Households with hard floors and short carpets want them kept clean without doing the work each day. They need a robot vacuum cleaner with a charging dock. It plans its route, also in the dark, passes under furniture, climbs door sills, stays off stairs and returns to charge by itself. Dust, hair and threads are its daily load. The user empties the dirt from above, and clears hair from the brush without tools.

This is a premium product: reliability and finish come before the last saving, but it must suit series production. The maker supplies household-appliance components. It has moulding, die-casting, press, machining, painting and circuit-board lines and a toolroom, with regular suppliers of motors, cells, optics, rubber, sintered parts and fasteners.

| Need | Target or limit |
|---|---|
| Volume | 80,000 a year |
| Robot's body, without soft bristles | at most 370 wide, 340 long, 115 mm high |
| Robot and dock together | at most 6.5 kg |
| Running time, all functions on | 1.1 h |
| Recharge | within 4 h |
| Travel speed | at least 0.25 m/s |
| Dirt capacity | 0.6 litre |
| Sills | 15 mm |
| Route planning | walls up to 5 m away |
| Edge cleaning | reaches 10 mm beyond the body on one side |
| Push that registers an obstacle | at most 5 N |
| Dock | at most 60 mm out from the wall, 140 mm high |
| Docking | charges when up to 10° askew |
| Mains | 230 V, CEE 7/17 plug |
| Safety | EN 60335-2-2; any light source class 1 to EN 60825-1 |

# The design

## What the brief asks of the machine

I allow 5 kg for the robot, so its weight is 49 N. Three cases size it: a 15 mm sill, hair in the brush, and a crooked arrival at the dock. Full load is taken as 55 W, so 1.1 h needs 61 Wh.

## A flat front and a round back

| Choice | Alternative at the brief's limits | Why it loses |
|---|---|---|
| D-shaped body | Round, 340 across | With the brush 47 mm behind the front, the chord is 2√(170² − 123²) = 235 mm. Bearings and drive take 44, which leaves about 190 for the brush. The D carries 232. |
| Spinning laser rangefinder | Camera looking at the ceiling | It would save the 15 mm turret, but it is blind in the dark. |
| Sprung wheel arms | Fixed wheels | With the front rollers on a 15 mm sill and the rear ones on the floor, the wheels between them lift 15 × 108 / 159 = 10 mm and lose the floor. |
| Lithium-ion, eight 18650 cells | Twelve NiMH sub-C cells, 3.3 Ah | 47 Wh lasts 0.86 h, and 22.5 mm cells don't fit a 21 mm pocket. |

The price of the D is its front corners. They swing about 210 mm from the middle of the wheels, against a half width of 165, so the robot must back away from a wall before it turns.

The brush lies across the front and the bin behind it, over the battery. The filter, blower and exhaust follow in line to the rear, with the scanner above the blower. Air therefore runs from front to rear, and the bin lifts out from above.

## Getting over a sill

A 30° ramp runs under chassis and brush guard. Each wheel swings on an 80 mm arm through 20°, a drop of 80 × sin 20° = 27 mm. A 48 N spring acts 25 mm above the pivot: 48 × 25 / 80 = 15 N at the tyre, and 17 N with the arm's weight. At full drop this falls to about 12 N, so two tyres with a friction of 0.8 still push with 19 N. I estimate that the sill needs 9 N; this must be tested. That leaves out the wheels' own climb: at a 15 mm edge a smooth tyre needs a friction of tan 53° = 1.3, so the lugs must hook the edge, or grow deeper.

Three spur stages (12:48, 12:48, 17:64) give 60.2:1. At a peak of 0.6 N m the last teeth carry 600 / 19.2 = 31 N, about 28 MPa at their roots. That is too much for moulded acetal under repeated knocks, so the slow gears are sintered. The fast gear sees about 14 MPa and is acetal, which runs quietly.

## What turns, and with what reserve

| Axis | Needed (estimate) | Available before losses |
|---|---|---|
| Wheel | 4.5 N × 37.5 mm = 0.17 N m | 6 W at 4,500 rpm is 12.7 mN m; × 60.2 = 0.77 N m |
| Brush, 1,200 rpm | 0.08 N m | 16 W at 4,100 rpm is 37 mN m; × 48/14 = 0.13 N m |
| Side brush, 217 rpm | 0.02 N m | 1 W at 2,900 rpm is 3.3 mN m; × 13.3 = 0.044 N m |
| Scanner, 300 rpm | 0.003 N m | 0.4 W at 2,100 rpm is 1.8 mN m; × 6.9 = 0.013 N m |

## Hair, and a brush that comes out by hand

The brush has three rubber blades and three bristle strips, which reach 1 mm past the floor. Its driven end sits on a hexagon. The pulley has two bearings in a block of its own and stays in the robot with its toothed belt. With the latched guard off, the brush slides 5.5 mm aside and drops out, and the belt's tension is untouched.

## Seeing the room

Laser and camera stand 50 mm apart on one frame. At 5 m they subtend 50 / 5,000 = 10 mrad, so a twist of 0.5 mrad is already a 5% error. The frame is therefore one piece of glass-filled PBT, and one 6805 bearing alone guides the rotor. The slip ring floats with 0.5 mm of room all round, so that it can't fight that bearing. The laser has a supply only while the scanner turns.

## Meeting the dock

The dock's power supply sits inside it. Its two bronze strips are 130 mm long, so the robot may arrive off centre. The robot's contacts stand 3 mm proud of its round end. Turned by 10°, they still lead it by 1 mm. The scanner finds the dock by reflective foil behind a window that is dark to the eye and clear to infrared.

## Pieces and processes

At 80,000 a year, moulds pay for nearly every shape. Walls are drafted, and openings lie along the mould's draw where they can.

| Pieces | Material | Process and what it asks |
|---|---|---|
| Chassis, cover, bumper, guard, lid, duct, grille, hood, turret, dock shells | PC-ABS | Moulded; walls mostly 2 to 3.5 mm, slides for undercuts |
| Bin, windows, light guide, start button | PC | Moulded; polished tools for the clear faces |
| Handle, dock grip, bezel, side hub | ABS | Moulded; tufts laid in the hub's mould |
| Arm cases and lids, rims, bearing block | PA6-GF30 | Moulded; straight seats for bushes and bearings |
| Scanner base, rotor, optics frame | PBT-GF30 | Moulded |
| Fast gears, pulleys, small rollers, brush ends, side pod, bumper retainers | Acetal | Moulded |
| Side gear; filter frame | PA6; PP | Moulded |
| Slow gears | Sintered bronze and steel | Pressed along the axis |
| Tyres; keypad | TPE; silicone | Overmoulded; pressed |
| Brush core; blades, guard lip | Aluminium; EPDM | Extruded and cut |
| Axles | 11SMnPb30 | Turned, flats milled |
| Hatch, clamps, motor bracket | Steel sheet | Stamped |
| Contacts, strips | Phosphor bronze | Stamped, nickel-plated |
| Springs | Spring steel | Coiled |
| Seals, battery pad; liner | Foam; PET | Die-cut |
| Circuit boards | FR4 | Etched and populated |

Motors, blower, battery, laser, camera, other sensors, switches, display, slip ring, bearings, belts, bristles, filter pleats, power supply, mains cord and fasteners are bought.

## Wiring

The main board lies ahead of the bin, and a junction board beside the scanner gathers the rear leads. Flat cables follow the side walls, and a comb keeps two cables off the right wheel. The battery's lead has a loop, so the pack can be drawn out and unplugged. There are no hoses: duct and foam seals carry the air.

## Assembly and service

Wheel arms, side pod, scanner, brush and bearing block are built first. Switches, floor sensors and grille go into the chassis from above, then the arms with their clamps and springs. The bearing block comes up from below with its belt, and the brush motor's slotted bracket tensions it. Pod, blower, duct, boards and scanner follow. Six screws from below close the cover. Then come bumper, battery, brush, guard, side brush and bin. The user reaches bin, filter and main brush without tools; the side brush takes one screw and the battery two.

## Check against the brief

- **Body:** met; 330 wide, 302 long over the contacts, 106 mm high.
- **Mass:** not shown yet; 5.8 kg against 6.5 is a budget, and the pieces' masses must be added up.
- **Running time:** to be tested; 14.4 V × 4.4 Ah / 55 W = 1.15 h with a new pack, which leaves only 5% for a higher load or ageing cells; holding 1.1 h as they age takes cells above 2.2 Ah.
- **Recharge:** to be tested; 4.4 / 1.47 A = 3.0 h, plus the final taper.
- **Speed:** met at 14.4 V; 75 rpm on 75 mm tyres is 0.29 m/s. On a nearly empty pack, at 12 V, it could fall to 0.24; if tests confirm this, the motors need a faster winding.
- **Dirt:** met; about 0.61 litre with the filter in place. A robot 103 mm high would hold only 0.57, so lid, cover, bumper top, scanner and turret stand 3 mm higher, which adds 130 × 115 × 3 mm = 0.045 litre.
- **Sill:** to be tested; friction alone won't lift the wheels over it.
- **Walls at 5 m:** to be tested. The cap's posts hide up to about 7° each from the laser, and shade the camera at other angles.
- **Stairs:** to be tested both ways; two drop sensors watch the front corners. Two more look down 35 mm behind the rear rollers' axles, for without them the robot could back off a stair and hurt someone. Two tyres at 17 N with a friction of 0.8 brake with 27 N, and stop it from full speed in 5 × 0.29² / (2 × 27) = 0.008 m. That leaves 27 mm, or 0.09 s, to notice a straight edge; an edge met askew leaves less, and the test of the stopping distance in reverse must include it.
- **Edge:** met; the side brush reaches 16 mm past the body.
- **Obstacle push:** to be tested for friction and corner hits; the two springs give 2.6 N at rest and 3.9 N at full travel.
- **Dock:** met; 52 mm deep over the contact bar, 124 mm high.
- **10° askew:** to be tested; the contacts still touch first, but their lead of 1 mm bends the strips less than the 1.5 mm that gives 1 N, so the contacts must stand 0.5 mm further out.
- **Mains:** met with a 230 V supply and a CEE 7/17 plug.
- **Safety and laser class:** to be tested. The laser module is rated at 3 mW, and a steady 785 nm beam may have only about 0.6 mW in class 1, so the class rests on short pulses and on the supply that stops with the scanner. The pulses are still to be worked out.
- **Cost:** not costed.
- **Cleaning and reliability:** not shown; pick-up needs trials on hard floors and short carpets, and moving parts a life test. With one full run a day, the slip ring turns 300 × 66 × 365 = 7.2 million times a year.

Weak spots remain. At full speed the robot carries 5 × 0.29² / 2 = 0.21 J, and the bumper's springs absorb 0.013 J. The controller must therefore slow it to 0.07 m/s near mapped obstacles, where it carries 0.012 J; against one that isn't mapped, the bumper still hits its stops, which need cushioning. The brush's blades are straight, so each strikes the floor along its whole length and will be heard; a core with twisted slots would soften this. The side brush passes under the right front drop sensor, whose readings must allow for it. The bin's inlet has a low collar and no flap, so a tilted bin can spill until a flap is added.

design.py (build123d, millimetres) builds the pieces and their assembly, and ends with product, the parts list, where each made piece names the folder of its shop programs. Its other words: bodies: what moves as one, the first standing still; joins: how the copies of a body hold; joints: a tree, each at 0 in the pose drawn; stops: copies that meet at the end of a range; couples: gears, screws, belts and cables; followers: pushed along until they touch; rolls: how it runs on the floor; springs: their two ends; cables: drawn only; order: each copy with the way it comes from, and how far; show: about six seconds of the product at work; along: threaded on before the wire is fixed; bends: pressed aside as the other moves; yearly: how many are made in a year; spec: the ratings, loads, sizes and flows of such a product; drives: what moves each axis; tools: tool points with their payload. Part 1 of 4:

FILE: design.py
from functools import cache
from math import acos, asin, atan2, cos, degrees, hypot, pi, radians, sin, sqrt, tan

from build123d import *


# The origin lies on the floor between the wheels. The bumper faces -y; +x is the robot's own left.
SIDES = (1, -1)
SHELL, WALL, THIN, RIB = 3.5, 3, 2, 1.8
DRAFT, SHELL_DRAFT, BOSS_DRAFT = 0.6, 1, 1.5
PLAY, TIGHT, SNUG, BOND = 0.3, 0.08, 0.03, 0.2  # between mouldings; on the diameter: a press fit in plastic, one on a thin pin, a bonded seat
SEAT = 6  # the straight length of a moulded seat; the rest of its hole is drafted
LEAD_IN = 0.4  # the chamfer at the mouth of a seat
SINK = 1  # ribs and bosses begin this far inside the wall that carries them

# Thread-forming screws 2.9 and 2.2: pilot hole, clearance hole, boss
PILOT, CLEAR, BOSS = 2.3, 3.2, 6.4
SMALL_PILOT, SMALL_CLEAR, SMALL_BOSS = 1.75, 2.4, 4.8
KEEPER_D, KEEPER_T = 12, 1  # the flange of the 2.9 screws that keep pins and springs in place

# Body
REAR_R, FRONT_HALF, FRONT_Y, STEP_Y, FRONT_R = 161.5, 158.5, -129, -25, 8
BASE_Z, SPLIT_Z, LAP = 12, 52, 2
FLOOR_Z = BASE_Z + SHELL
RAMP_Y, RAMP_ANGLE = -121.5, 30  # one ramp runs under chassis and guard, crosses the chassis's underside here, and lifts the front over sills of 15
CROWN_Z, CROWN_R, ABOVE = 90.5, 3500, 95
DECK = 4.4  # the cover lies this much lower under the bumper and the lid
SHOULDER_IN = (77, -78)
TONGUE_HALF, TONGUE_Y, TONGUE_R, SEAM_Y = 72, -120, 14, -87
GROOVE_Y, GROOVE_Z = -94.5, 85.9  # a lip of the bumper runs in a groove under the tongue's edge, which ends here
VENT_AT, VENT_COLUMN, VENT_ROW, VENT_SIZES = (112.5, -20), (8.5, 5.4), 9.6, (4.5, 3.6, 2.8)
WELLS = [(s * x, y) for s in SIDES for x, y in ((82.5, -29), (143, 10), (55, 133))]
WELL_Z, TOWER_Y, TOWER_Z = 66, (-36, -13), 55
GUSSETS = [(26, 134), (49, 142), (57, 146)]  # angle and inner radius
SIDE_RIBS, CHAMBER_RIBS, COVER_RIB_ANGLES = (-15, -4, 24, 34), (-34, -12, 12, 34, 116), (122, 134, 146, 158)
BAY_RIBS, COVER_RIBS, DECK_RIBS = range(-56, 57, 16), (-4, 18), (115, 127)

# Bumper
BUMPER_HALF, BUMPER_Y, WING_Y, BUMPER_Z, BUMPER_DROP, BUMPER_EDGE = 165, -137, -33, 17, 0.5, 7
WING_EDGE, NOTCH_HALF = ((154, -39), (77, -87)), 76.5
TRAVEL, SIDE_PLAY = 4, 1.8
RETAINER_X, RETAINER_Y, RETAINER_D, RETAINER_FLANGE, TAB_X, TAB_Y, TAB_Z = 153.5, -43, 5.6, 1.4, 146.9, -57, (8.5, 11.5)  # the tabs slide in past the roller's pulley
LUG_X, LUG_Y, LUG_Z, LUG_W, LUG_H = 23, -122, 49.6, 10, 4
BUFFER_X, BUFFER_Z, BUFFER_SEAT_Y, BUFFER_D, BUFFER_WIRE = 45, 46, -114, 6, 0.45

# Microswitches lie on their sides, each on a peg and under a 1.8 screw, 6.5 apart
SWITCH_L, SWITCH_T, SWITCH_PEGS, SWITCH_HOLE, LEVER_ROOT, LEVER_TIP = 12.8, 5.8, 6.5, 2, (-4.5, -5.15), (7, -8.5)
SWITCH_Z, SWITCH_PILOT, SWITCH_BOSS = 44, 1.4, 4.2
FRONT_SWITCH, SIDE_SWITCH, LIFT_SWITCH, BIN_SWITCH = (80, -115.5), (153.5, -43), (95.5, 97), (-74.4, -52)
PLUNGER_X, PLUNGER_Y, LEVER_SWING, SIDE_PRESSED = FRONT_SWITCH[0] + 5, -125.4, 14, 3  # degrees; the side levers rest against the wings
DROP_SENSOR, DROP_SEAT_Z, STRIP_SENSOR, WALL_SENSOR_Y = (142, -121.5), 18, (63, -120.8), -100  # the front drop sensors look down outside the track
DROP_SIZE, DROP_EAR_Z, STRIP_SIZE = (14, 5.5, 10), 3.2, (12, 4.5, 2.5)
REAR_DROP = (46.5, 143.5)  # two more drop sensors stand on the floor behind the rear rollers

# Lid, finger recess, handle
LID_HALF, LID_BEND_Y, LID_HORN, LID_GAP, LID_EDGE = 71.5, 5, (46.5, 64), 2, 1
DISH_HALF, DISH_R, DISH_Z = 38.5, 13.5, 92
HANDLE_HALF, HANDLE_Y, HANDLE_Z, HANDLE_SEAT_Z = 35.5, (-76.5, -65), (88.2, 90.8), 83
HANDLE_SCREWS = [(s * 31, -69.5) for s in SIDES]
POCKET_HALF, POCKET_Y, POCKET_Z, POCKET_R = 26, (-84.5, -67), 74.5, 7.5  # room for three fingertips under the handle

# Turret
SCANNER_Y, TURRET_R, TURRET_CORNER, TURRET_FRONT_Y = 92, 49, (46, 65), 48
RING_Z, CAP_LIP_Z, CAP_Z, CAP_CROWN_R, CAP_EDGE, TURRET_HOLE_R = 92, 97.5, 106, 900, 4.5, 40
CAP_POSTS, CAP_SEAT_Z = [(s * x, y) for s in SIDES for x, y in ((40.5, 69.5), (24, 130))], 81

# Display panel
PANEL_R, PANEL_X, PANEL_Y, PANEL_T = 157, 72, 42, 1.5
SCREEN_AT, SCREEN, SCREEN_FRAME, FRAME_RISE = (83, 85), 45, 51, 0.6
LEDGE, LEDGE_T = 1.5, 1.2  # window and light guide lie on ledges of the bezel
START_AT, START_D, START_TRAVEL, COLLAR_Z = (128, 42), 25, 0.5, 83.3
ARC_R, ARC_ANGLES = 17.5, (40, 165)
ARROW_KEYS, SOFT_KEYS = [(117, 67 + 14 * k) for k in range(3)], [(86, 50), (85, 116)]
DISPLAY_BOARD_Z, PCB_T, TACT_H, DISPLAY_SOCKET = 75.5, 1.6, 2.1, (136, 57)
KEYPAD_Z, KEYPAD_FEET = DISPLAY_BOARD_Z + PCB_T + TACT_H + 0.15, [(78.5, 57), (97, 57), (112, 57), (121, 74), (121, 88), (78.5, 113), (96, 114), (133.5, 37.5)]
DISPLAY_SCREWS = [(66, 54), (65, 118), (104, 34), (145, 29)]

# Dock; its origin lies in the middle of its face's lower edge
DOCK_Y, DOCK_FLAT, DOCK_R, DOCK_DEPTH, DOCK_H = 174, 113, 45, 41, 121
DOCK_Z, DOCK_FEET = 1, [(s * 100, y) for s in SIDES for y in (7, 35)]
WINDOW_HALF, WINDOW_Z, DOCK_EDGE = 111, (52, 115), 2
BAR_HALF, BAR_Z, BAR_Y, BAR_R = 75, (9, 56), -5.4, 500
GRIP_HALF, GRIP_Y, SCOOP_HALF, SCOOP_Y = 32, (13, 23), 42, 27
CONTACT_Z, CONTACT_T, SLIT, TANG = (26, 44), 0.5, 2, 3  # contacts and strips pass through slits, and their tangs are bent over behind
STRIP_HALF, STRIP_W, STRIP_T, STRIP_SLIT, STRIP_LEG, STRIP_Y = 65, 10, 0.7, 3, 3.9, -10
DOCK_SCREWS, DOCK_BOSS_Y = [(s * 132, z) for s in SIDES for z in (14, 106)], 26
DOCK_RIB_X, DOCK_RIB_Z = range(-120, 121, 40), range(61, 110, 16)
SUPPLY_SCREWS, SUPPLY_EAR_Y = [(s * 83, 32) for s in SIDES], 14
OUTLET_ANGLE, OUTLET_Z, GROMMET_R, GROMMET_FLANGE = 201, 35, 4.5, 6.5  # the cord leaves by the round end, so the back stands flat against a wall

# Wheels and their arms. An arm's own x runs from the axle to the pivot, its z outward.
TRACK, WHEEL_R, WHEEL_W, RIM_R, LUGS = 248, 37.5, 17, 30.5, 20
ARM_X, ARM_L, ARM_SWING = 90, 80, 20
CASE_DEPTH, CASE_WALL, CASE_R, CASE_END_R = 20.5, 2.5, 24, 16
JOURNAL_D, AXLE_D, AXLE_FLATS, BUSH_WALL, BUSH_L, GEAR_PIN, PIVOT_D, PIVOT_L = 6, 8, 6, 1.5, 5, 3, 5, 40
CASE_EARS = [(-26, 0), (44, 19.8), (44, -19.8)]
HORN, HORN_PEG, PEG_L, TOE, TOE_L, NECK, EYE_D = (74, 25), 6.6, 11, (-2, 4), 21, 6.4, 9.5
ARM_STOP, ARM_STOP_Z = (104, 0), WHEEL_R + CASE_R - 0.04
SPRING_X, SPRING_POST_Y, SPRING_POST_Z, SPRING_D, SPRING_WIRE = 84.5, -17, 68, 10, 1.3  # the post is as thick as the arm's peg
SPRING_Y, SPRING_POSTS = SPRING_POST_Y - HORN_PEG / 2, [(s * SPRING_X, SPRING_POST_Y) for s in SIDES]
CLAMP_T, CLAMP_HALF, CLAMP_REACH, CLAMP_X, PIVOT_KEEPER = 2, (4, 10.5), 6.3, 117.5, (83.5, ARM_L + 5.3)
# Gear stages: module, teeth of the pinion, teeth of the wheel. Pinions are shifted out, wheels in.
STAGE_1, STAGE_2, STAGE_3, SIDE_STAGE, SHIFT = (0.5, 12, 48), (0.6, 12, 48), (0.6, 17, 64), (0.6, 12, 40), 0.3
SPAN_1, SPAN_2, SPAN_3, SIDE_SPAN = (m * (a + b) / 2 for m, a, b in (STAGE_1, STAGE_2, STAGE_3, SIDE_STAGE))
SECOND_X, FIRST_X, MOTOR_X = SPAN_3, SPAN_3 + SPAN_2, SPAN_3 + SPAN_2 + SPAN_1
FIRST_Z, SECOND_Z, OUTPUT_Z, FIRST_W, SECOND_W, FIRST_L, SECOND_L = 4, 8.5, 13.5, 4, 4.5, 10, 11.3
WHEEL_MOTOR_SCREWS, SIDE_MOTOR_SCREWS, BRUSH_MOTOR_SCREWS = 16, 17, 25  # 395, 370 and 545 size cans
CASTER_X, CASTER_Y, CASTER_R, CASTER_HALF, CASTER_HUB_R, CASTER_PIN, CASTER_KEEPER = 69, 108, 20, 7, 4.2, 24, 15
KEEPER_Z = CASTER_R - PIVOT_D / 2 - 0.05
RUNNER_X, RUNNER_Y, RUNNER_R, RUNNER_W, RUNNER_AXLE, SKID_Z, SKID_ANGLE = 88, -51, 8, 9, 3, 1, 25

# Roller brush, its belt and its guard
ROLLER_Y, ROLLER_Z, ROLLER_X, BLADE_R, CHAMBER_R = -90, 23, (-97, 135), 24, 25  # blades and bristles reach 1 past the floor
CORE_R, CORE_HEX, BLADES, FLANGE_R = 13, 12, 6, 15.75
STUB_D, STUB_OVER, STUB_L, PULLEY_SHAFT_L = 5, 0.01, 12, 20  # dowels of class m6, which are tight in the bearings
PULLEY_X, SOCKET_T, DRIVE_HEX, DRIVE_L, ROLLER_SLIDE = 137, 1.5, 8, 5.5, 5.5  # the roller slides off the pulley's hexagon, and drops out
BEARING_X, BEARING_R, BEARING_W = (-111, 141.5, 149), 6.5, 4  # 695 with C3 clearance, for the tight seats: one on the roller, two in the pulley's block
BLOCK_X, BLOCK_R, BLOCK_FOOT, BLOCK_SCREWS = (147.5, 153.5), 9, (15.5, 1.8), [(150.5, ROLLER_Y + s * 12.7) for s in SIDES]
BELT_PITCH, BELT_TEETH, BELT_X, BELT_W, MOTOR_PULLEY_X = 2, (14, 48), 140, 6, 139.5  # GT2, 162 long
BRUSH_MOTOR_AT, BRACKET_X, BRACKET_T, BRACKET_Z = (-56, 58), 135, 1.5, 60
BRACKET_SCREWS, BRACKET_FOOT, BRACKET_BEND_R, MOTOR_BOSS_HOLE = [(123, -98.5), (123, -86.5)], (-104, -81, 117), 1.5, 13.2
BRACKET_SLOT, SHAFT_FLAT = 4.4, 1.2  # the slots set the belt's tension
GUARD_Z, GUARD_X, GUARD_Y, GUARD_NOSE, GUARD_CORNER = 4.5, (-119.5, 156.5), -42, -119.6, (133, -117)  # the corner is cut back for the drop sensor
GUARD_DRAFT, MOUTH_HALF, LOBE_X, LOBE_Y, RUNNER_CHEEK = 2, 19, (76, 108.5), -36, RUNNER_W / 2 + 2.2
# Latches: the outer face, the middle in y, and the way that the barb points
LATCHES = [(GUARD_X[0] + 0.5, -105, -1), (152, -112.5, 1), *((s * LOBE_X[1], RUNNER_Y, s) for s in SIDES)]
LATCH_W, LATCH_T, LATCH_GAP, LATCH_Z, BARB, CATCH_Z = 7, 2, 4, 27, 1, FLOOR_Z + 0.05

# Side brush. The pod's own x runs from the brush to the motor.
SIDE_BRUSH, SIDE_BRUSH_R, POD_TURN, POD_R, POD_H, POD_HEX, HUB_Z, HUB_R = (-139, -103), 42, 82, 15, 17, 5.5, 5.5, 8
TUFT_Z, TUFT_ANGLE, HUB_TURN = (1.3, 2.3), 18, 27  # the brush stands three teeth on
POD_EARS, POD_EAR_R = [(-11.5, -15.5), (38, -17.5), (44, 13.5)], 3.6

# Bin, filter, duct, blower, grille, battery
BAY_HALF, BAY_Y, BAY_Z, BAY_TOP = 70.5, (-86.5, 38), 35.5, 76
BIN_HALF, BIN_Y, BIN_Z, BIN_STEP, BIN_WALL = 68, (-85.5, 35), (BAY_Z, 71), (-63.5, 54.7), 2.8
BIN_FRONT_ANGLE, BIN_STEP_ANGLE, BIN_CORNER = 3, 17.5, 15.5  # the bin swings out about the lid's horns, and its corners leave room behind the filter's ears
THROAT_HALF, THROAT_Y, THROAT_Z, FOAM_T, FOAM_SQUEEZED = 30, (-81, -68), 52.7, 3, 2
LOCATORS_X, LOCATORS_Y = 45, (-35, 10)
FILTER_HALF, FILTER_Z, FILTER_DEPTH, FILTER_WALL, FILTER_EAR = 49, (41, 70.8), 10, 1.2, 61
BARB_Y, BARB_HALF, BARB_TIP, BARB_RAMP = BIN_Y[1] - BIN_WALL, 7, 0.7, 1.1
FILTER_MIDDLE = sum(FILTER_Z) / 2
BLOWER_Y, BLOWER_R, BLOWER_Z, INLET_D = 95, 46, (16, 41), 46
BLOWER_SCREWS, BLOWER_EAR_Z = [(s * x, y) for s in SIDES for x, y in ((30, 53), (46, 120))], 24
DUCT_HALF, DUCT_Y, DUCT_Z, DUCT_EAR_X = 31, (38.5, 124), (BLOWER_Z[1] + FOAM_SQUEEZED, 58.5), 37
GRILLE_HALF, GRILLE_Y, GRILLE_Z, GRILLE_SLOTS = 32, (149.5, 164), 17, 4
CONTACT_HALF, CONTACT_W, CONTACT_LEG = 5, 9, 5.2  # the contacts stand 3 proud of the round end
BATTERY_Y, BATTERY_ROOF, HATCH_T, LINER_T, LEAD_BAY = (-39, 38), 33, 1.5, 0.5, (-84, 10, 28)
CELL_D, CELL_PITCH, CELL_RIBS, LINER_SIZE = 19.5, 18.6, (-48, 48), (138, 75)  # the cells' sizes are over the sleeve
BATTERY_HALF, BATTERY_RIBS, BATTERY_PLUG, PLUG_SIZE = 68, (-22, 3), (-78.5, 19), (8, 11.8, 14)
COMB_Y, COMB_SLOTS = -41.5, ((-90.8, 72), (-97.5, 70.2))  # where the right wheel's cable and the power lead cross the comb
HATCH_SCREWS = [(s * 80.5, -4) for s in SIDES]

# Main board
MAIN_BOARD, MAIN_BOARD_Z, USB_X = (-109.5, 112, -122, -91), 58, 0
MAIN_SCREWS, MAIN_RESTS = [(x, -96.5) for x in (-62, -20, 35, 100)], [(-98.5, -112.5), (106, -113)]
SMALL_Y, SMALL_X = -115, {"side switch": 86.5, "drop": 77.5, "front switch": 68.5, "strip": 59.5}  # the row of small sockets, on both sides
SOCKETS = {"junction": (-105.5, -104), "power": (COMB_SLOTS[1][0], -99.5), "right wheel": (COMB_SLOTS[0][0], -100), "battery": (-81, -99), "side motor": (-103.5, -116), "wall": (-95, SMALL_Y),
           "bin": (-50.5, SMALL_Y), "left wheel": (76.5, -95.5), "brush": (88, -104.5), "display": (108, -110)}

# Junction board beside the scanner
JUNCTION_Z, JUNCTION_R, JUNCTION_CORNER = 52, 153.5, (-73.5, 84.5)
JUNCTION_SCREWS, JUNCTION_RESTS = [(-89.5, 118.5), (-105, 105)], [(-78, 96)]
JUNCTION_SOCKETS = {"main": (-113, 89), "power": (SOCKETS["power"][0], 89), "blower": (-81, 88.3), "slip ring": (-80, 95), "fork": (-79.5, 102), "motor": (-81, 109.8),
                    "left lift": (-79, 117.5), "contacts": (-79.3, 124.6), "right lift": (-105.5, 97), "left drop": (-92, 107), "right drop": (-97, 112.5)}

# Scanner. Its pieces stand about its axis, at their heights above the floor.
SCANNER_Z, SCANNER_BEARING_Z, ROTOR_DECK_Z, OPTICS_Z, HOOD_Z = 66, 70, 80.5, 94.5, (76.5, 101.7)
SCANNER_SCREWS = [(s * x, y) for s in SIDES for x, y in ((52, -6), (38, 42))]
SCANNER_MOTOR_AT, ROTOR_R, SEAT_R, PULLEY_R, CORD_D, CORD_Z = (-57, 16), 38.5, 36.4, 4.4, 2, 74.8
BASELINE, LASER_D, LENS_D, COUNT_TEETH, COUNT_R = 50, 8, 10, 30, 28
HOOD_SCREWS, HOOD_SEAT_Z = [(0, -29.5), (25.5, 15), (-25.5, 15)], 89
FRAME_SCREWS, SCAN_BOARD_SCREWS, SHELF_Z = [(s * 12, -10) for s in SIDES], [(s * 13, 25) for s in SIDES], 86
SCAN_BOARD, SCAN_SOCKETS = (-19, 19, 3, 29), {"slip ring": (0, 7.5), "laser": (-12, 12), "camera": (12.5, 13)}

FRONT, SIDE = Plane.XZ, Plane.YZ  # heights on FRONT count toward -y, on SIDE toward +x


# ---------------------------------------------------------------- sketches and features

def rect(x0, x1, y0, y1, radius=0):
    with BuildSketch() as sketch:
        with Locations(((x0 + x1) / 2, (y0 + y1) / 2)):
            Rectangle(abs(x1 - x0), abs(y1 - y0))
        if radius:
            fillet(sketch.vertices(), radius)
    return sketch.sketch


def around(spots, width, height, radius=0):
    return [rect(x - width / 2, x + width / 2, y - height / 2, y + height / 2, radius) for x, y in spots]


def discs(spots, diameter):
    with BuildSketch() as sketch:
        with Locations(*spots):
            Circle(diameter / 2)
    return sketch.sketch


def outline(*corners):
    """A closed outline. A corner is (x, y) or (x, y, fillet); ("arc", r) between two corners bends that side, to the left if r is positive."""
    with BuildSketch() as sketch:
        with BuildLine():
            last, bend = corners[0], None
            for corner in (*corners[1:], corners[0]):
                if corner[0] == "arc":
                    bend = corner[1]
                    continue
                RadiusArc(last[:2], corner[:2], -bend) if bend else Line(last[:2], corner[:2])
                last, bend = corner, None
        make_face()
        for x, y, radius in (c for c in corners if len(c) == 3):
            fillet(sketch.vertices().sort_by_distance((x, y, 0))[0], radius)
    face = sketch.face()
    return face if face.normal_at().Z > 0 else -face


def symmetric(*half):
    """An outline from its half on +x, given from front to rear."""
    other = [c if c[0] == "arc" else (-c[0], *c[1:]) for c in reversed(half) if c[0] != 0]
    return outline(*half, *other)


def tangents(a, a_radius, b, b_radius):
    """The outline of a belt round two circles."""
    way, lean = atan2(b[1] - a[1], b[0] - a[0]), acos((a_radius - b_radius) / hypot(b[0] - a[0], b[1] - a[1]))
    on = lambda centre, r, turn: (centre[0] + r * cos(way + turn), centre[1] + r * sin(way + turn))
    with BuildSketch() as sketch:
        with BuildLine():
            ThreePointArc(on(a, a_radius, lean), on(a, a_radius, pi), on(a, a_radius, -lean))
            Line(on(a, a_radius, -lean), on(b, b_radius, -lean))
            ThreePointArc(on(b, b_radius, -lean), on(b, b_radius, 0), on(b, b_radius, lean))
            Line(on(b, b_radius, lean), on(a, a_radius, lean))
        make_face()
    return sketch.sketch


def polar(radius, angle, centre=(0, 0)):
    return centre[0] + radius * cos(radians(angle)), centre[1] + radius * sin(radians(angle))


def both(x, y):
    return [(s * x, y) for s in SIDES]


def lean(height, angle=DRAFT):
    return height * tan(radians(angle))


def prisms(sketches, start, end, taper=DRAFT, on=Plane.XY):
    """Each face of the sketches, true to size at start, and narrowing by the taper on its way to end."""
    solids, way = [], on.z_dir * (1 if end > start else -1)
    for face in (f for s in (sketches if isinstance(sketches, list) else [sketches]) for f in s.faces()):
        solid = Solid.extrude(face.moved(on.offset(start).location), way * abs(end - start))
        if taper:
            walls = [f for f in solid.faces() if abs(f.normal_at().dot(way)) < 0.5]
            solid = solid.draft(walls, Plane(on.offset(start).origin, z_dir=way), taper)
        solids.append(solid)
    return solids


def prism(*args, **words):
    return prisms(*args, **words)[0]


def pad(sketches, root, tip, taper=DRAFT, on=Plane.XY):
    add(prisms(sketches, root, tip, taper, on))


def rib(sketches, root, tip, taper=DRAFT, on=Plane.XY):
    """A rib or boss that is true to size at its tip."""
    add(prisms(sketches, tip, root, -taper, on))


def pocket(sketches, mouth, floor, taper=DRAFT, on=Plane.XY):
    add(prisms(sketches, mouth, floor, taper, on), mode=Mode.SUBTRACT)


def bore(spots, diameter, mouth, floor, on=Plane.XY):
    """Holes left by straight core pins."""
    pocket(discs(spots, diameter), mouth, floor, 0, on)


def lead_in(spots, diameter, mouth, toward, size=LEAD_IN, on=Plane.XY):
    """A chamfer at the mouth of each hole."""
    pocket(discs(spots, diameter + 2 * size), mouth, mouth + (size if toward > mouth else -size), 45, on)


def seat(spots, diameter, mouth, floor, size=LEAD_IN, on=Plane.XY):
    """Straight holes with a lead-in, for what is pressed or slid home against their floor."""
    bore(spots, diameter, mouth, floor, on)
    lead_in(spots, diameter, mouth, floor, size, on)


def core_pin(spots, diameter, mouth, floor, on=Plane.XY):
    """Deep holes, drafted from the mouth and true to size halfway."""
    pocket(discs(spots, diameter + lean(abs(floor - mouth))), mouth, floor, DRAFT, on)


def turned(*profile):
    """A solid of revolution about z, from corners (radius, z)."""
    with BuildPart() as part:
        revolve(Plane.XZ * outline(*profile), Axis.Z)
    return part.part


def dome(drop, top=CROWN_Z, radius=CROWN_R, y=0):
    """All that lies under the crown, lowered by drop."""
    return Solid.make_sphere(radius - drop).moved(Pos(0, y, top - radius) * Rot(0, 90, 0))


def crown(x, y, drop=0):
    return CROWN_Z - drop - (x * x + y * y) / (2 * CROWN_R)


def crown_edges(part):
    return part.faces().filter_by(GeomType.SPHERE).sort_by(SortBy.AREA)[-1].edges()


def arch(x0, x1, radius, foot=BASE_Z - SINK, at=(ROLLER_Y, ROLLER_Z)):
    """A vault along x over the roller's axis, with drafted legs and ends."""
    y, z = at
    knee = polar(radius, DRAFT)
    spread = knee[0] + lean(z + knee[1] - foot)
    section = outline((y - spread, foot), (y + spread, foot), (y + knee[0], z + knee[1]), ("arc", radius), (y - knee[0], z + knee[1]))
    return (prism(section, x0 - 1, x1 + 1, 0, SIDE) & prism(rect(x0, x1, y - 2 * radius, y + 2 * radius), foot, z + 2 * radius)).solid()


def under_ramp(rise=0):
    """All that lies under the front's ramp, or less than rise above it."""
    y = RAMP_Y + rise / sin(radians(RAMP_ANGLE))
    front, rear = (polar(reach, -RAMP_ANGLE, (y, BASE_Z)) for reach in (-30, 30))
    return prism(outline(front, (front[0], rear[1]), rear), -2 * REAR_R, 2 * REAR_R, 0, SIDE)


def teeth(module, count, shift):
    """Involute teeth of 20 degrees, with a tooth on +x and backlash for moulded gears."""
    pitch = module * count / 2
    base, tip, root = pitch * cos(radians(20)), pitch + module * (1 + shift), pitch - module * (1.25 - shift)
    involute = lambda r: tan(acos(min(base / r, 1))) - acos(min(base / r, 1))
    half = lambda r: degrees(module * (pi / 2 + 2 * shift * tan(radians(20)) - 0.08) / (2 * pitch) + involute(pitch) - involute(r))
    start = base if root < base - module / 4 else root
    with BuildSketch() as sketch:
        with BuildLine():
            for middle in (360 * k / count for k in range(count)):
                for way in SIDES:
                    ThreePointArc(*(polar(r, middle + way * half(r)) for r in (start, (start + tip) / 2, tip)))
                    if start > root:
                        Line(polar(root, middle + way * half(root)), polar(start, middle + way * half(root)))
                ThreePointArc(*(polar(tip, middle + k * half(tip)) for k in (-1, 0, 1)))
                ThreePointArc(polar(root, middle + half(root)), polar(root, middle + 180 / count), polar(root, middle + 360 / count - half(root)))
        make_face()
    return sketch.sketch


def hexagon(across_flats):
    with BuildSketch() as sketch:
        RegularPolygon(across_flats / 2, 6, major_radius=False)
    return sketch.sketch


CENTRE = [(0, 0)]


# ---------------------------------------------------------------- outlines that several pieces share

def body_plan(inset=0):
    radius, half, step = REAR_R - inset, FRONT_HALF - inset, STEP_Y + inset
    return symmetric((half, FRONT_Y + inset, FRONT_R - inset), (half, step), (radius, step), (radius, 0), ("arc", radius), (0, radius))


def shoulder_plan(inset=0):
    """All behind the slanted shoulders of the cover."""
    (x, y), far = SHOULDER_IN, 2 * REAR_R
    back = inset * hypot(1, (STEP_Y - y) / (FRONT_HALF - x))
    return symmetric((x, y + back), (FRONT_HALF + 1, STEP_Y + back), (far, STEP_Y + back), (far, far))


def lid_plan(grow=0, front=SEAM_Y + PLAY):
    """The lid's outline, before the turret is cut from it."""
    radius = ((LID_HALF - LID_HORN[0]) ** 2 + (LID_HORN[1] - LID_BEND_Y) ** 2) / (2 * (LID_HALF - LID_HORN[0]))
    end = polar(radius + grow, degrees(asin((LID_HORN[1] + 4 - LID_BEND_Y) / radius)), (LID_HALF - radius, LID_BEND_Y))
    return symmetric((LID_HALF + grow, front), (LID_HALF + grow, LID_BEND_Y), ("arc", radius + grow), end)


def turret_plan(grow=0):
    x, y, front, radius = TURRET_CORNER[0] + grow, TURRET_CORNER[1] - 0.6 * grow, TURRET_FRONT_Y - grow, TURRET_R + grow
    flank = ((radius - x) ** 2 + (SCANNER_Y - y) ** 2) / (2 * (radius - x))
    brow = (x ** 2 + (y - front) ** 2) / (2 * (y - front))
    return outline((x, y, 7 + grow), ("arc", flank), (radius, SCANNER_Y), ("arc", radius), (0, SCANNER_Y + radius), ("arc", radius), (-radius, SCANNER_Y), ("arc", flank), (-x, y, 7 + grow), ("arc", brow))


def before_turret(gap):
    """What the turret's brow takes out of the lid and its seat."""
    (x, y), front = TURRET_CORNER, TURRET_FRONT_Y
    brow = (x ** 2 + (y - front) ** 2) / (2 * (y - front))
    return discs([(0, front + brow)], 2 * (brow + gap))


def neck_plan(inset=0):
    """The tongue under its groove."""
    half, front = TONGUE_HALF - SIDE_PLAY - PLAY - inset, TONGUE_Y + TRAVEL + PLAY + inset
    return symmetric((half - lean(SEAM_Y - front), front, TONGUE_R - inset), (half, SEAM_Y - PLAY - inset))


def under_tongue(play=0):
    return prism(rect(-NOTCH_HALF - 2, NOTCH_HALF + 2, GROOVE_Z - 3.5, GROOVE_Z - play), -GROOVE_Y, -2 * FRONT_Y, -DRAFT, FRONT)


def dish(grow=0):
    """The finger recess."""
    radius = DISH_R + grow
    with BuildPart() as part:
        revolve(outline((-DISH_HALF - radius, 0), (DISH_HALF + radius, 0), ("arc", radius), (DISH_HALF, radius), (-DISH_HALF, radius), ("arc", radius)), Axis.X)
    return part.part.moved(Pos(0, SEAM_Y, DISH_Z) * Rot(90, 0, 0))


def bin_plan(inset=0, front=BIN_Y[0]):
    half, rear, corner = BIN_HALF - inset, BIN_Y[1] - inset, BIN_CORNER - inset * (2 - sqrt(2))
    return symmetric((half, front + inset, 5 - inset), (half, rear - corner, 4 - inset), (half - corner, rear, 4 - inset))


@cache
def panel_plan(grow=0):
    on_rim = lambda x: (x, sqrt(PANEL_R ** 2 - x * x))
    with BuildSketch() as sketch:
        add(outline((PANEL_X, PANEL_Y, 7), (143, PANEL_Y, 5), on_rim(150), ("arc", PANEL_R), on_rim(82), (PANEL_X, 125, 5)))
        add(around([SCREEN_AT], SCREEN_FRAME, SCREEN_FRAME, 3.5))
        if grow:
            offset(amount=grow, kind=Kind.INTERSECTION)
    return sketch.sketch


def screen_plan(grow=0):
    return around([SCREEN_AT], SCREEN + 2 * grow, SCREEN + 2 * grow, max(1 + grow, 0.5))[0]


def arc_plan(inner, outer, shorter=0):
    a, b = ARC_ANGLES[0] + shorter, ARC_ANGLES[1] - shorter
    return outline(polar(inner, a, START_AT), polar(outer, a, START_AT), ("arc", outer), polar(outer, b, START_AT), polar(inner, b, START_AT), ("arc", -inner))


def key_plan(grow=0):
    return [discs(ARROW_KEYS, 6 + 2 * grow), *around(SOFT_KEYS, 13 + 2 * grow, 5 + 2 * grow, 2 + grow)]


def vents():
    (x, y), (dx, dy) = VENT_AT, VENT_COLUMN
    return [discs([(s * (x + k * dx), y + k * dy + row * VENT_ROW) for s in SIDES for k in range(3)], d) for row, d in enumerate(VENT_SIZES)]


# ---------------------------------------------------------------- cover and what it carries

def under_deck():
    """Where the underside of the cover drops with the deck and with the lid's seat."""
    front = prism(rect(-2 * REAR_R, 2 * REAR_R, 2 * FRONT_Y, 0) - shoulder_plan(WALL), 73, ABOVE, -DRAFT)
    bed = prism(lid_plan(-PLAY, front=SEAM_Y), 80, ABOVE, -45) - prism(before_turret(-SHELL), 73, ABOVE + 1)
    return front + bed - prism(neck_plan(WALL), 72, ABOVE + 1)


def cover_openings():
    """For the bin, the scanner, the display with the start button, the vents and the cap's screws."""
    return [prism(symmetric((BIN_HALF + 1, SEAM_Y + 0.1, 1), (BIN_HALF + 1, BAY_Y[1] - 0.5, 12)), 68, ABOVE, -DRAFT),
            prism(discs([(0, SCANNER_Y)], 2 * TURRET_HOLE_R), 77, ABOVE, -DRAFT),
            prism(panel_plan(-2) + screen_plan(LEDGE + PLAY) + discs([START_AT], START_D + 2 * PLAY) + arc_plan(10, ARC_R + 0.1), COLLAR_Z - 1, ABOVE, 0),
            *prisms([*vents(), discs(CAP_POSTS, SMALL_CLEAR)], CAP_SEAT_Z - 1, ABOVE, -SHELL_DRAFT)]


@cache
def make_top_cover():
    with BuildPart() as shoulders:
        pad(symmetric((REAR_R, SEAM_Y), (REAR_R, 0), ("arc", REAR_R), (0, REAR_R)), SPLIT_Z, ABOVE, SHELL_DRAFT)
        add(dome(0), mode=Mode.INTERSECT)
        fillet([e for e in crown_edges(shoulders) if e.center().Y > SEAM_Y + 2], 2.5)
        add(prism(shoulder_plan(), SPLIT_Z - 1, ABOVE), mode=Mode.INTERSECT)
        bed = prism(lid_plan(PLAY - 2, front=SEAM_Y), CROWN_Z - DECK - 2.5, ABOVE, -45) + prism(lid_plan(PLAY - 2, front=SEAM_Y), CROWN_Z - DECK - 2.5, SPLIT_Z - 2, 0)
        add(bed - prism(before_turret(0), CROWN_Z, SPLIT_Z - 3, -DRAFT) - prism(before_turret(0), CROWN_Z, ABOVE + 1), mode=Mode.SUBTRACT)
    with BuildPart() as deck:
        pad(rect(-FRONT_HALF, FRONT_HALF, FRONT_Y, SCANNER_Y, FRONT_R), SPLIT_Z, ABOVE, SHELL_DRAFT)
        add(dome(DECK), mode=Mode.INTERSECT)
        fillet(crown_edges(deck), 5)
        pocket([rect(s * 90, s * 2 * REAR_R, STEP_Y + 3, 2 * REAR_R) for s in SIDES], ABOVE, SPLIT_Z - 1, 0)
    with BuildPart() as tongue:
        pad(symmetric((TONGUE_HALF, TONGUE_Y, TONGUE_R), (TONGUE_HALF, SEAM_Y - PLAY)), 79, ABOVE)
        add(dome(0), mode=Mode.INTERSECT)
        fillet([e for e in crown_edges(tongue) if e.center().Y < SEAM_Y - 2], 1)
        add(under_tongue() - prism(neck_plan(), 70, ABOVE, 0), mode=Mode.SUBTRACT)
    with BuildPart() as room:
        pad(body_plan(SHELL), SPLIT_Z, ABOVE, SHELL_DRAFT)
        add(dome(SHELL), mode=Mode.INTERSECT)
        add(under_deck() - dome(DECK + SHELL), mode=Mode.SUBTRACT)
        add(dish(WALL) & prism(rect(-LID_HALF, LID_HALF, TONGUE_Y, SEAM_Y + 1), 60, ABOVE, 0), mode=Mode.SUBTRACT)
        pad(body_plan(SHELL / 2), SPLIT_Z, SPLIT_Z + LAP + PLAY, SHELL_DRAFT)
    with BuildPart() as cover:
        add([shoulders.part, deck.part, tongue.part])
        # Two small steps flank the tongue.
        add([p & dome(2) for p in prisms([rect(s * (TONGUE_HALF - 1), s * (NOTCH_HALF - SIDE_PLAY - 0.5), SEAM_Y - 7, SEAM_Y - PLAY - 0.3, 1) for s in SIDES], 83, ABOVE)])
        add(room.part, mode=Mode.SUBTRACT)
        # Bosses, the posts that stop the wheels' arms, ribs and the start button's collar
        for spots, size, tip in ((WELLS, BOSS, WELL_Z), (DISPLAY_SCREWS, SMALL_BOSS, DISPLAY_BOARD_Z + PCB_T), (CAP_POSTS, 6, CAP_SEAT_Z), (both(*ARM_STOP), 7, ARM_STOP_Z)):
            add([prism(discs([spot], size), tip, crown(*spot, SHELL - SINK), -DRAFT) for spot in spots])
        add([prism(Rot(0, 0, a) * rect(118, REAR_R - THIN, -RIB / 2, RIB / 2), 75, ABOVE, -DRAFT) & dome(THIN) for a in COVER_RIB_ANGLES])
        add([p & dome(THIN) for p in prisms([rect(s * 88, s * (REAR_R - THIN), y - RIB / 2, y + RIB / 2) for s in SIDES for y in COVER_RIBS], 80, ABOVE, -DRAFT)])
        add([p & dome(DECK + THIN) for p in prisms([rect(x - RIB / 2, x + RIB / 2, FRONT_Y + THIN, SEAM_Y - 4) for reach in DECK_RIBS for x in (reach, -reach)], 76, ABOVE, -DRAFT)])
        add(prism(discs([START_AT], START_D + 5), COLLAR_Z, ABOVE, -DRAFT) & dome(THIN))
        for spots, size, tip in ((WELLS, PILOT, WELL_Z), (DISPLAY_SCREWS, SMALL_PILOT, DISPLAY_BOARD_Z + PCB_T), (both(*ARM_STOP), 3.4, ARM_STOP_Z)):
            for spot in spots:
                core_pin([spot], size, tip, crown(*spot, SHELL - 0.5))
        add([dish(), *cover_openings()], mode=Mode.SUBTRACT)
        add(prism(panel_plan(0.2), 78, ABOVE, 0) - dome(PANEL_T + 0.1), mode=Mode.SUBTRACT)
    return cover.part


def make_turret_ring():
    with BuildPart() as ring:
        pad(turret_plan(-0.3), 86, RING_Z, 2)
        fillet(ring.edges().group_by(Axis.Z)[-1], 0.8)
        add(dome(0), mode=Mode.SUBTRACT)
        pocket(discs([(0, SCANNER_Y)], 2 * TURRET_HOLE_R), RING_Z, 86)
        bore(CAP_POSTS, SMALL_CLEAR, RING_Z, 86)
    return ring.part


def cap_block(wall):
    with BuildPart() as block:
        pad(turret_plan(-wall), CAP_LIP_Z, CAP_Z + 1, 4)
        add(dome(1.25 * wall, CAP_Z, CAP_CROWN_R, SCANNER_Y), mode=Mode.INTERSECT)
        fillet(crown_edges(block), CAP_EDGE - wall)
    return block.part


def make_turret_cap():
    with BuildPart() as cap:
        add(cap_block(0) - cap_block(THIN))
        posts = prisms(discs(CAP_POSTS, SMALL_BOSS), RING_Z, CAP_Z, -SHELL_DRAFT) + prisms(discs([(0, TURRET_FRONT_Y + 2.4)], 2.6), RING_Z, CAP_Z, -BOSS_DRAFT)
        within = cap_block(SINK) + prism(turret_plan(), CAP_LIP_Z, RING_Z, 0)
        add([post & within for post in posts])
        core_pin(CAP_POSTS, SMALL_PILOT, RING_Z, CAP_Z - 6)
    return cap.part


def make_display_bezel():
    with BuildPart() as bezel:
        pad(panel_plan(), 78, ABOVE, 0)
        add(dome(0), mode=Mode.INTERSECT)
        add(prism(screen_plan((SCREEN_FRAME - SCREEN) / 2 - 0.5), 77, ABOVE, 0) & dome(-FRAME_RISE))
        add(dome(PANEL_T), mode=Mode.SUBTRACT)
        pocket([screen_plan(0.1), *key_plan(PLAY), discs([START_AT], START_D + 2 * PLAY) + arc_plan(10, ARC_R + 0.1)], ABOVE, 78, 0)
        ledges = [screen_plan(LEDGE + 0.1) - screen_plan(-LEDGE), arc_plan(ARC_R - LEDGE, ARC_R + LEDGE)]
        add([(ledge & dome(PANEL_T)) - dome(PANEL_T + LEDGE_T) for ledge in prisms(ledges, 78, ABOVE, 0)])
    return bezel.part


def make_display_window():
    with BuildPart() as window:
        pad(screen_plan(), 78, ABOVE, 0)
        add(dome(0), mode=Mode.INTERSECT)
        add(dome(PANEL_T), mode=Mode.SUBTRACT)
    return window.part


def make_light_guide():
    with BuildPart() as guide:
        pad(arc_plan(START_D / 2 + PLAY, ARC_R, 0.4), COLLAR_Z, ABOVE, 0)
        add(dome(0), mode=Mode.INTERSECT)
        add(dome(PANEL_T), mode=Mode.SUBTRACT)
        add(prism(arc_plan(START_D / 2 + 2 * PLAY, ARC_R - LEDGE - PLAY, 2), COLLAR_Z, ABOVE, -DRAFT) & dome(SINK))
    return guide.part


def make_start_button():
    top, radius, crown_r, foot = 89.5 - COLLAR_Z, START_D / 2, 130, -1.2
    with BuildPart() as button:
        pad(discs(CENTRE, START_D), 0, top + 1, SHELL_DRAFT)
        add(dome(0, top, crown_r), mode=Mode.INTERSECT)
        fillet(crown_edges(button), 1)
        pad(discs(CENTRE, START_D + 3), foot, 0, 0)
        pocket(discs(CENTRE, 2 * (radius - THIN)), foot, top - THIN - 0.3, SHELL_DRAFT)
        rib(discs(CENTRE, 3.6), top - SINK, foot, BOSS_DRAFT)
    return button.part


def make_keypad():
    """A silicone mat on feet, whose keys lie over the board's switches."""
    x, y = SCREEN_AT[0] + SCREEN / 2 + 2.5, SCREEN / 2 + 2
    with BuildPart() as keypad:
        with BuildSketch(Plane.XY.offset(KEYPAD_Z)):
            add(outline((76, 44, 2), (116, 44, 2), (122, 35, 2), (136, 35, 2), (136, 48, 2), (124, 58, 2), (124, 92, 2), (96, 119.5, 2), (76, 119.5, 2),
                        (76, SCREEN_AT[1] + y + 1, 1), (x - 6, SCREEN_AT[1] + y + 1, 1), (x, SCREEN_AT[1] + y - 5, 1), (x, SCREEN_AT[1] - y, 1), (76, SCREEN_AT[1] - y, 1)) + discs(ARROW_KEYS, 9))
        extrude(amount=1)
        add([key & dome(-0.2) for key in prisms(key_plan(), KEYPAD_Z + 1, ABOVE)])
        pad(discs([START_AT], 8), KEYPAD_Z + 1, COLLAR_Z - 1.2)
        pad(discs(KEYPAD_FEET, 3), KEYPAD_Z, DISPLAY_BOARD_Z + PCB_T, 2)
    return keypad.part


def display_board_plan():
    return outline((61, 48, 2), (84, 42, 2), (98, 28, 2), (141, 23, 2), (154, 23, 2), ("arc", 156), (96, 122.5, 2), (61, 122.5, 2), (57, 110, 2), (57, 60, 2))


def make_display_board():
    with BuildPart() as board:
        pad(display_board_plan(), 0, PCB_T, 0)
        bore(DISPLAY_SCREWS, SMALL_CLEAR, 0, PCB_T)
    return board.part


# ---------------------------------------------------------------- bumper

def bumper_block(inset, foot):
    half, front = BUMPER_HALF - inset, BUMPER_Y + inset
    with BuildPart() as block:
        pad(symmetric((half - lean(WING_Y - front), front), (half + lean(-WING_Y), 0)), foot, ABOVE, 0)
        add(dome(BUMPER_DROP + inset), mode=Mode.INTERSECT)
        fillet([e for e in block.edges() if e.center().Y < -10 and e.center().Z > foot + 1], BUMPER_EDGE - inset)
        if not inset:
            fillet([e for e in block.edges() if e.center().Y < -10 and e.center().Z < foot + 1], 2.4)
    return block.part


def wall_window():
    return prism(rect(WALL_SENSOR_Y - 10, WALL_SENSOR_Y + 6, SWITCH_Z, SPLIT_Z, 2), -FRONT_HALF, -BUMPER_HALF - 5, -SHELL_DRAFT, SIDE)


def bumper_notch():
    """What the tongue and the shoulders take out of the bumper's top."""
    outer, inner = WING_EDGE
    notch = prism(symmetric((NOTCH_HALF, TONGUE_Y - TRAVEL - 1, TONGUE_R + 2), inner, outer, (outer[0] + 2.5, WING_Y), (outer[0] + 2.5, 10)), 65, ABOVE, 0)
    lip = Pos(0, -TRAVEL - PLAY) * under_tongue(PLAY) - prism(symmetric((TONGUE_HALF, TONGUE_Y, TONGUE_R), (TONGUE_HALF + lean(SEAM_Y - TONGUE_Y), SEAM_Y)), 65, ABOVE, 0)
    return notch - lip


def retainer_slots():
    """Each ends in a V, with which the springs draw the bumper back to the middle."""
    r = RETAINER_D / 2
    half, apex = r + SIDE_PLAY, r * sqrt(2)
    return [Pos(x, y) * symmetric((half, -r - TRAVEL, 2.5), (half, apex - half, 2.5), (0, apex, 2)) for x, y in both(RETAINER_X, RETAINER_Y)]


@cache
def make_bumper():
    with BuildPart() as bumper:
        add(bumper_block(0, BUMPER_Z))
        # The end of each wing drops to a slotted tab under the chassis
        low, high = TAB_Z
        add(bumper_block(0, low) & prism(outline((TAB_Y, low - 1), (0, low - 1), (0, BUMPER_Z + 4), (TAB_Y - 22, BUMPER_Z + 4)), -2 * REAR_R, 2 * REAR_R, 0, SIDE))
        add(bumper_block(SHELL, 0), mode=Mode.SUBTRACT)
        for s in SIDES:
            pad(outline((TAB_Y, low), (WING_Y + 1, low), (WING_Y + 1, high - lean(WING_Y + 1 - TAB_Y)), (TAB_Y, high)), s * TAB_X, s * (BUMPER_HALF - SHELL + 0.3), 0, SIDE)
        pocket(retainer_slots(), low, high, 0)
        # Two lugs slide under the cover's skirt and hold the front down; spring posts and switch plungers
        rib(around(both(LUG_X, LUG_Z), LUG_W, LUG_H), -BUMPER_Y - THIN, -LUG_Y, on=FRONT)
        rib(discs(both(BUFFER_X, BUFFER_Z), 4), -BUMPER_Y - THIN, -BUMPER_Y - 11, on=FRONT)
        rib(around(both(PLUNGER_X, SWITCH_Z + SWITCH_T / 2), RIB, 5), -BUMPER_Y - THIN, -PLUNGER_Y, on=FRONT)
        add(bumper_notch(), mode=Mode.SUBTRACT)
        pocket(rect(-2 * REAR_R, 2 * REAR_R, WING_Y, 10), 0, ABOVE, 0)
        add(wall_window(), mode=Mode.SUBTRACT)
    return bumper.part


def make_bumper_retainer():
    """A flanged bush: the bumper's tab slides on its flange."""
    height = BASE_Z - TAB_Z[0] + 0.2
    with BuildPart() as bush:
        add(turned((CLEAR / 2, -RETAINER_FLANGE), (7, -RETAINER_FLANGE), (7, 0), (RETAINER_D / 2, 0), (RETAINER_D / 2 - 0.05, height - 0.3), (RETAINER_D / 2 - 0.35, height), (CLEAR / 2, height)))
    return bush.part


# ---------------------------------------------------------------- bin

def finger_pocket(grow=0):
    with BuildPart() as room:
        pad(rect(-POCKET_HALF - grow, POCKET_HALF + grow, POCKET_Y[0] - grow, POCKET_Y[1] + grow, POCKET_R + 0.5 + grow), POCKET_Z - grow, ABOVE, -SHELL_DRAFT)
        fillet(room.edges().group_by(Axis.Z)[0], POCKET_R + grow)
    return room.part


@cache
def make_bin_lid():
    with BuildPart() as skin:
        pad(lid_plan() - before_turret(LID_GAP), 80, ABOVE, 0)
        add(dome(0), mode=Mode.INTERSECT)
        fillet([e for e in crown_edges(skin) if e.center().Y > SEAM_Y + 2], LID_EDGE)
    with BuildPart() as lid:
        add(skin.part - dome(SHELL))
        add(prism(bin_plan(), BIN_Z[1], ABOVE - 1, -DRAFT) - prism(bin_plan(BIN_WALL), BIN_Z[1], ABOVE))
        add(dish(2.5) & prism(rect(-LID_HALF, LID_HALF, SEAM_Y + PLAY, 0), 60, ABOVE - 2, 0))
        rib(rect(-HANDLE_HALF - THIN, HANDLE_HALF + THIN, HANDLE_Y[0], HANDLE_Y[1] + THIN, 4), CROWN_Z, HANDLE_Z[0] - THIN)
        rib(discs(HANDLE_SCREWS, 8.4), HANDLE_Z[0], HANDLE_SEAT_Z - THIN)
        add(finger_pocket(RIB) & prism(rect(-LID_HALF, LID_HALF, BIN_Y[0] + SINK, 0), 60, ABOVE, 0))
        add(dome(0), mode=Mode.INTERSECT)
        add([dish(), finger_pocket()], mode=Mode.SUBTRACT)
        pocket(handle_plan(0.15), HANDLE_Z[0], ABOVE, -DRAFT)
        pocket(discs(HANDLE_SCREWS, SMALL_BOSS + 0.3), HANDLE_SEAT_Z, ABOVE, -DRAFT)
        bore(HANDLE_SCREWS, SMALL_CLEAR, HANDLE_SEAT_Z, HANDLE_SEAT_Z - THIN)
    return lid.part


def handle_plan(grow=0):
    return symmetric((HANDLE_HALF + grow, HANDLE_Y[0] - grow, 1.5), (HANDLE_HALF + grow, HANDLE_Y[1] + grow, 5.5))


def make_handle():
    with BuildPart() as handle:
        pad(handle_plan(), *HANDLE_Z, 2)
        fillet(handle.edges().group_by(Axis.Z)[-1], 1)
        rib(discs(HANDLE_SCREWS, SMALL_BOSS), HANDLE_Z[0], HANDLE_SEAT_Z)
        bore(HANDLE_SCREWS, SMALL_PILOT, HANDLE_SEAT_Z, HANDLE_Z[0] + 1)
    return handle.part


def throat_plan(grow=0):
    return rect(-THROAT_HALF - grow, THROAT_HALF + grow, THROAT_Y[0] - grow, THROAT_Y[1] + grow, 3 + grow)


def bin_front(z):
    return BIN_Y[0] + lean(BIN_Z[1] - z, BIN_FRONT_ANGLE)


def bin_block(inset):
    """The bin steps up at the front, over the brush chamber. Its rounded foot pushes the bin switch's lever aside."""
    step_y, step_z = BIN_STEP[0] + inset * tan(radians(45 - BIN_STEP_ANGLE / 2)), BIN_STEP[1] + inset
    with BuildPart() as block:
        pad(bin_plan(inset), BIN_Z[1], BIN_Z[0] + inset)
        pocket(outline((FRONT_Y, BASE_Z), (step_y + lean(step_z - BASE_Z, BIN_STEP_ANGLE), BASE_Z), (step_y, step_z), (bin_front(step_z) + inset, step_z), (bin_front(ABOVE) + inset, ABOVE), (FRONT_Y, ABOVE)),
               -BAY_HALF, BAY_HALF, 0, SIDE)
        fillet(block.edges().group_by(Axis.Z)[0], 3.5 - inset)
    return block.part


def filter_notch():
    return prism(rect(-FILTER_HALF - 0.1, FILTER_HALF + 0.1, BIN_Y[1] - 5, BIN_Y[1] + 4), FILTER_Z[0] - 0.1, BIN_Z[1], -DRAFT)


def make_bin():
    """Holds 0.6 litre."""
    with BuildPart() as tub:
        add(bin_block(0))
        add(bin_block(BIN_WALL), mode=Mode.SUBTRACT)
        rib(throat_plan(RIB), BIN_STEP[1] + SINK, BIN_STEP[1] + 6, 0)  # this collar keeps the dirt from falling back
        pocket(throat_plan(), BIN_STEP[1] + 6, BIN_STEP[1] - 1, -DRAFT)
        add(filter_notch(), mode=Mode.SUBTRACT)
    return tub.part


def filter_plan(inset=0, radius=1):
    return rect(-FILTER_HALF + inset, FILTER_HALF - inset, FILTER_Z[0] + inset, FILTER_Z[1] - inset, radius)


def make_filter_frame():
    """Pushed into the bin's rear wall, where barbs on its thin sides catch. Pulled by an ear with about 12 N, they ride out on their ramps."""
    rear, middle, low = BIN_Y[1], FILTER_MIDDLE, FILTER_Z[0] - 3
    with BuildPart() as frame:
        pad(filter_plan(), -rear, FILTER_DEPTH - rear, on=FRONT)
        pad(rect(-FILTER_EAR, FILTER_EAR, low, FILTER_Z[1] + 1, 1), -rear, -rear - 1.5, 0, FRONT)
        pocket(outline((rear + 0.7, low - 0.4), (rear + 2, low - 0.4), (rear + 2, low + 2.2)), -BAY_HALF, BAY_HALF, 0, SIDE)  # leads it in past the seal
        pocket(filter_plan(FILTER_WALL, 0), -rear - 1.5, FILTER_DEPTH - rear, on=FRONT)
        for s in SIDES:
            foot, tip, crest = s * (FILTER_HALF - 0.3), s * (FILTER_HALF + BARB_TIP), BARB_Y - BARB_RAMP
            pad(outline((foot, BARB_Y + 0.35), (tip, crest), (tip, crest - 0.6), (foot, crest - 4)), middle - BARB_HALF, middle + BARB_HALF, 0)
            pocket(rect(s * FILTER_HALF, s * (FILTER_HALF + 2), middle - BARB_HALF - 0.5, middle + BARB_HALF + 0.5), -rear - 1.5, -rear, 0, FRONT)
    return frame.part

# ---------------------------------------------------------------- dock

def dock_plan(inset=0, rear=DOCK_DEPTH):
    radius = DOCK_R - inset
    return symmetric((DOCK_FLAT, inset), ("arc", radius), (DOCK_FLAT + sqrt(radius ** 2 - (DOCK_R - rear) ** 2), rear))


def window_plan(grow=0):
    """It reaches down on both sides of the contact bar."""
    half, low, high, bar, sill = WINDOW_HALF + grow, WINDOW_Z[0] - grow, WINDOW_Z[1] + grow, BAR_HALF + 2 - grow, BAR_Z[1] + 1 - grow
    return symmetric((bar, sill, 1), (bar + 3, low, 1), (half, low, 4 + grow), (half, high, 4 + grow))


def contact_bar(inset):
    """The bar's face is hollowed to suit the robot's round end; the strips bridge it."""
    with BuildPart() as bar:
        pad(rect(-BAR_HALF + inset, BAR_HALF - inset, BAR_Z[0] + inset, BAR_Z[1] - inset, 5 - inset), -SINK - inset, 14, 3, FRONT)
        pocket(discs([(0, BAR_Y - BAR_R)], 2 * (BAR_R + inset)), 0, DOCK_H, 0)
        if not inset:
            fillet(bar.faces().filter_by(GeomType.CYLINDER).sort_by(SortBy.AREA)[-1].edges(), DOCK_EDGE)
    return bar.part


END_CENTRE = (-DOCK_FLAT, DOCK_R)
OUTLET = Plane((*polar(DOCK_R, OUTLET_ANGLE, END_CENTRE), OUTLET_Z), x_dir=(*polar(1, OUTLET_ANGLE - 90), 0), z_dir=(*polar(1, OUTLET_ANGLE), 0))  # its x runs to the rear, its z outward


def cord_notch():
    knee, reach = polar(GROMMET_R, 90 + DRAFT), 4 * GROMMET_R
    mouth = knee[1] + lean(reach - knee[0])
    return prism(outline((reach, -mouth), (reach, mouth), knee, ("arc", GROMMET_R), (-GROMMET_R, 0), ("arc", GROMMET_R), (knee[0], -knee[1])), -2 * SHELL, SINK, 0, OUTLET)


def make_dock_front():
    far = 2 * DOCK_FLAT
    with BuildPart() as shell:
        pad(dock_plan(), -1, DOCK_H + 1, 0)
        add(prism(rect(-far, far, 0, DOCK_H), -DOCK_DEPTH, 1, on=FRONT), mode=Mode.INTERSECT)
        fillet([e for e in shell.edges() if e.center().Z > DOCK_H - 1 and e.center().Y < DOCK_DEPTH - 1], DOCK_EDGE)
        add(contact_bar(0))
        add(prism(dock_plan(SHELL), 0, DOCK_H + 1, 0) & prism(rect(-far, far, SHELL, far), -DOCK_DEPTH, 0, on=FRONT), mode=Mode.SUBTRACT)
        add(contact_bar(SHELL), mode=Mode.SUBTRACT)
        pocket(window_plan(0.15), 0, -PANEL_T - 0.1, 0, FRONT)
        pocket(window_plan(-3), 0, -SHELL - 1, 0, FRONT)
        # Slits for the strips' legs, the grommet's notch, and bosses for the back and the supply
        pocket(around([(s * (STRIP_HALF + 0.1 - STRIP_SLIT / 2), z - DOCK_Z) for s in SIDES for z in CONTACT_Z], STRIP_SLIT, STRIP_W + PLAY), 14, -SHELL, 0, FRONT)
        add(cord_notch(), mode=Mode.SUBTRACT)
        rib(discs(DOCK_SCREWS, BOSS), -6.3, -DOCK_BOSS_Y, on=FRONT)
        rib(discs(SUPPLY_SCREWS, BOSS), -THIN, -SUPPLY_EAR_Y, on=FRONT)
        core_pin(DOCK_SCREWS, PILOT, -DOCK_BOSS_Y, -13, FRONT)
        core_pin(SUPPLY_SCREWS, PILOT, -SUPPLY_EAR_Y, -SHELL, FRONT)
    return shell.part


def grip_plan(grow=0):
    return rect(-GRIP_HALF - grow, GRIP_HALF + grow, GRIP_Y[0] - grow, GRIP_Y[1] + grow, 2 + grow)


def make_dock_back():
    """Back wall and top in one."""
    inner = DOCK_DEPTH - SHELL
    half = dock_plan(SHELL + PLAY, inner).bounding_box().max.X
    with BuildPart() as back:
        pad(dock_plan(SHELL + PLAY), DOCK_H - SHELL - 1, DOCK_H, 0)
        add(prism(rect(-2 * half, 2 * half, DOCK_H - SHELL, 2 * DOCK_H), -DOCK_DEPTH, 0, on=FRONT), mode=Mode.INTERSECT)
        pad(rect(-half, half, SHELL + PLAY, DOCK_H - SINK), -DOCK_DEPTH, -inner, SHELL_DRAFT, FRONT)
        rib(rect(-SCOOP_HALF - THIN, SCOOP_HALF + THIN, DOCK_H - 7, DOCK_H - SINK), -inner - SINK, -SCOOP_Y + THIN, on=FRONT)
        pocket(rect(-SCOOP_HALF, SCOOP_HALF, SCOOP_Y, DOCK_DEPTH + 5, 2), DOCK_H, DOCK_H - 4, 5)
        pocket(grip_plan(0.15), DOCK_H, DOCK_H - 1, 0)
        # Screw wells, stiffening ribs, and a tongue that closes the notch behind the grommet
        rib(discs(DOCK_SCREWS, 11), -inner - SINK, -DOCK_BOSS_Y, on=FRONT)
        rib([rect(DOCK_RIB_X[0] - THIN, DOCK_RIB_X[-1] + THIN, z, z + RIB) for z in DOCK_RIB_Z], -inner - SINK, -inner + 16, on=FRONT)
        rib([rect(x - RIB / 2, x + RIB / 2, DOCK_RIB_Z[0] + SINK, DOCK_RIB_Z[-1] + SINK) for x in DOCK_RIB_X], -inner - SINK, -inner + 16, on=FRONT)
        pocket(discs(DOCK_SCREWS, 7), -DOCK_DEPTH, -DOCK_BOSS_Y - 2.5, on=FRONT)
        bore(DOCK_SCREWS, CLEAR, -DOCK_DEPTH, -DOCK_BOSS_Y, FRONT)
        tongue = prism(rect(-half - 5, 0.3 - half, OUTLET_Z - GROMMET_R + 0.1, OUTLET_Z + GROMMET_R - 0.1), -DOCK_DEPTH, -DOCK_BOSS_Y, on=FRONT)
        add((tongue & prism(dock_plan(), 0, DOCK_H, 0)) - prism(rect(-DOCK_R, GROMMET_R, -10, 10), -10, 10, 0, OUTLET) - prism(discs(CENTRE, 2 * GROMMET_FLANGE + 0.2), -10, -SHELL - 0.5, 0, OUTLET))
    return back.part


def make_dock_window():
    """Dark to the eye, clear to the scanner's infrared."""
    with BuildPart() as window:
        pad(window_plan(), -PANEL_T, 0, 2, FRONT)
    return window.part


def make_dock_grip():
    with BuildPart() as grip:
        pad(grip_plan(), 0, 3, 3)
        fillet(grip.edges().group_by(Axis.Z)[-1], 1.2)
    return grip.part


def channel(half, width, leg, t, bent=True):
    """A strip along x with its face on z = 0 and its ends bent up. At the height leg its tangs are bent outward after fitting."""
    end = leg + TANG + (pi / 2 - 1) * t  # the same length, left straight
    with BuildPart() as strip:
        with BuildSketch(Plane.XZ):
            if bent:
                side = [(half, 0, 4 * t), (half, leg, t / 2), (half + TANG, leg), (half + TANG, leg + t), (half - t, leg + t, 1.5 * t), (half - t, t, 3 * t)]
            else:
                side = [(half, 0, 4 * t), (half, end), (half - t, end), (half - t, t, 3 * t)]
            add(outline(*side, *((-x, *rest) for x, *rest in reversed(side))))
        extrude(amount=width / 2, both=True)
    return strip.part
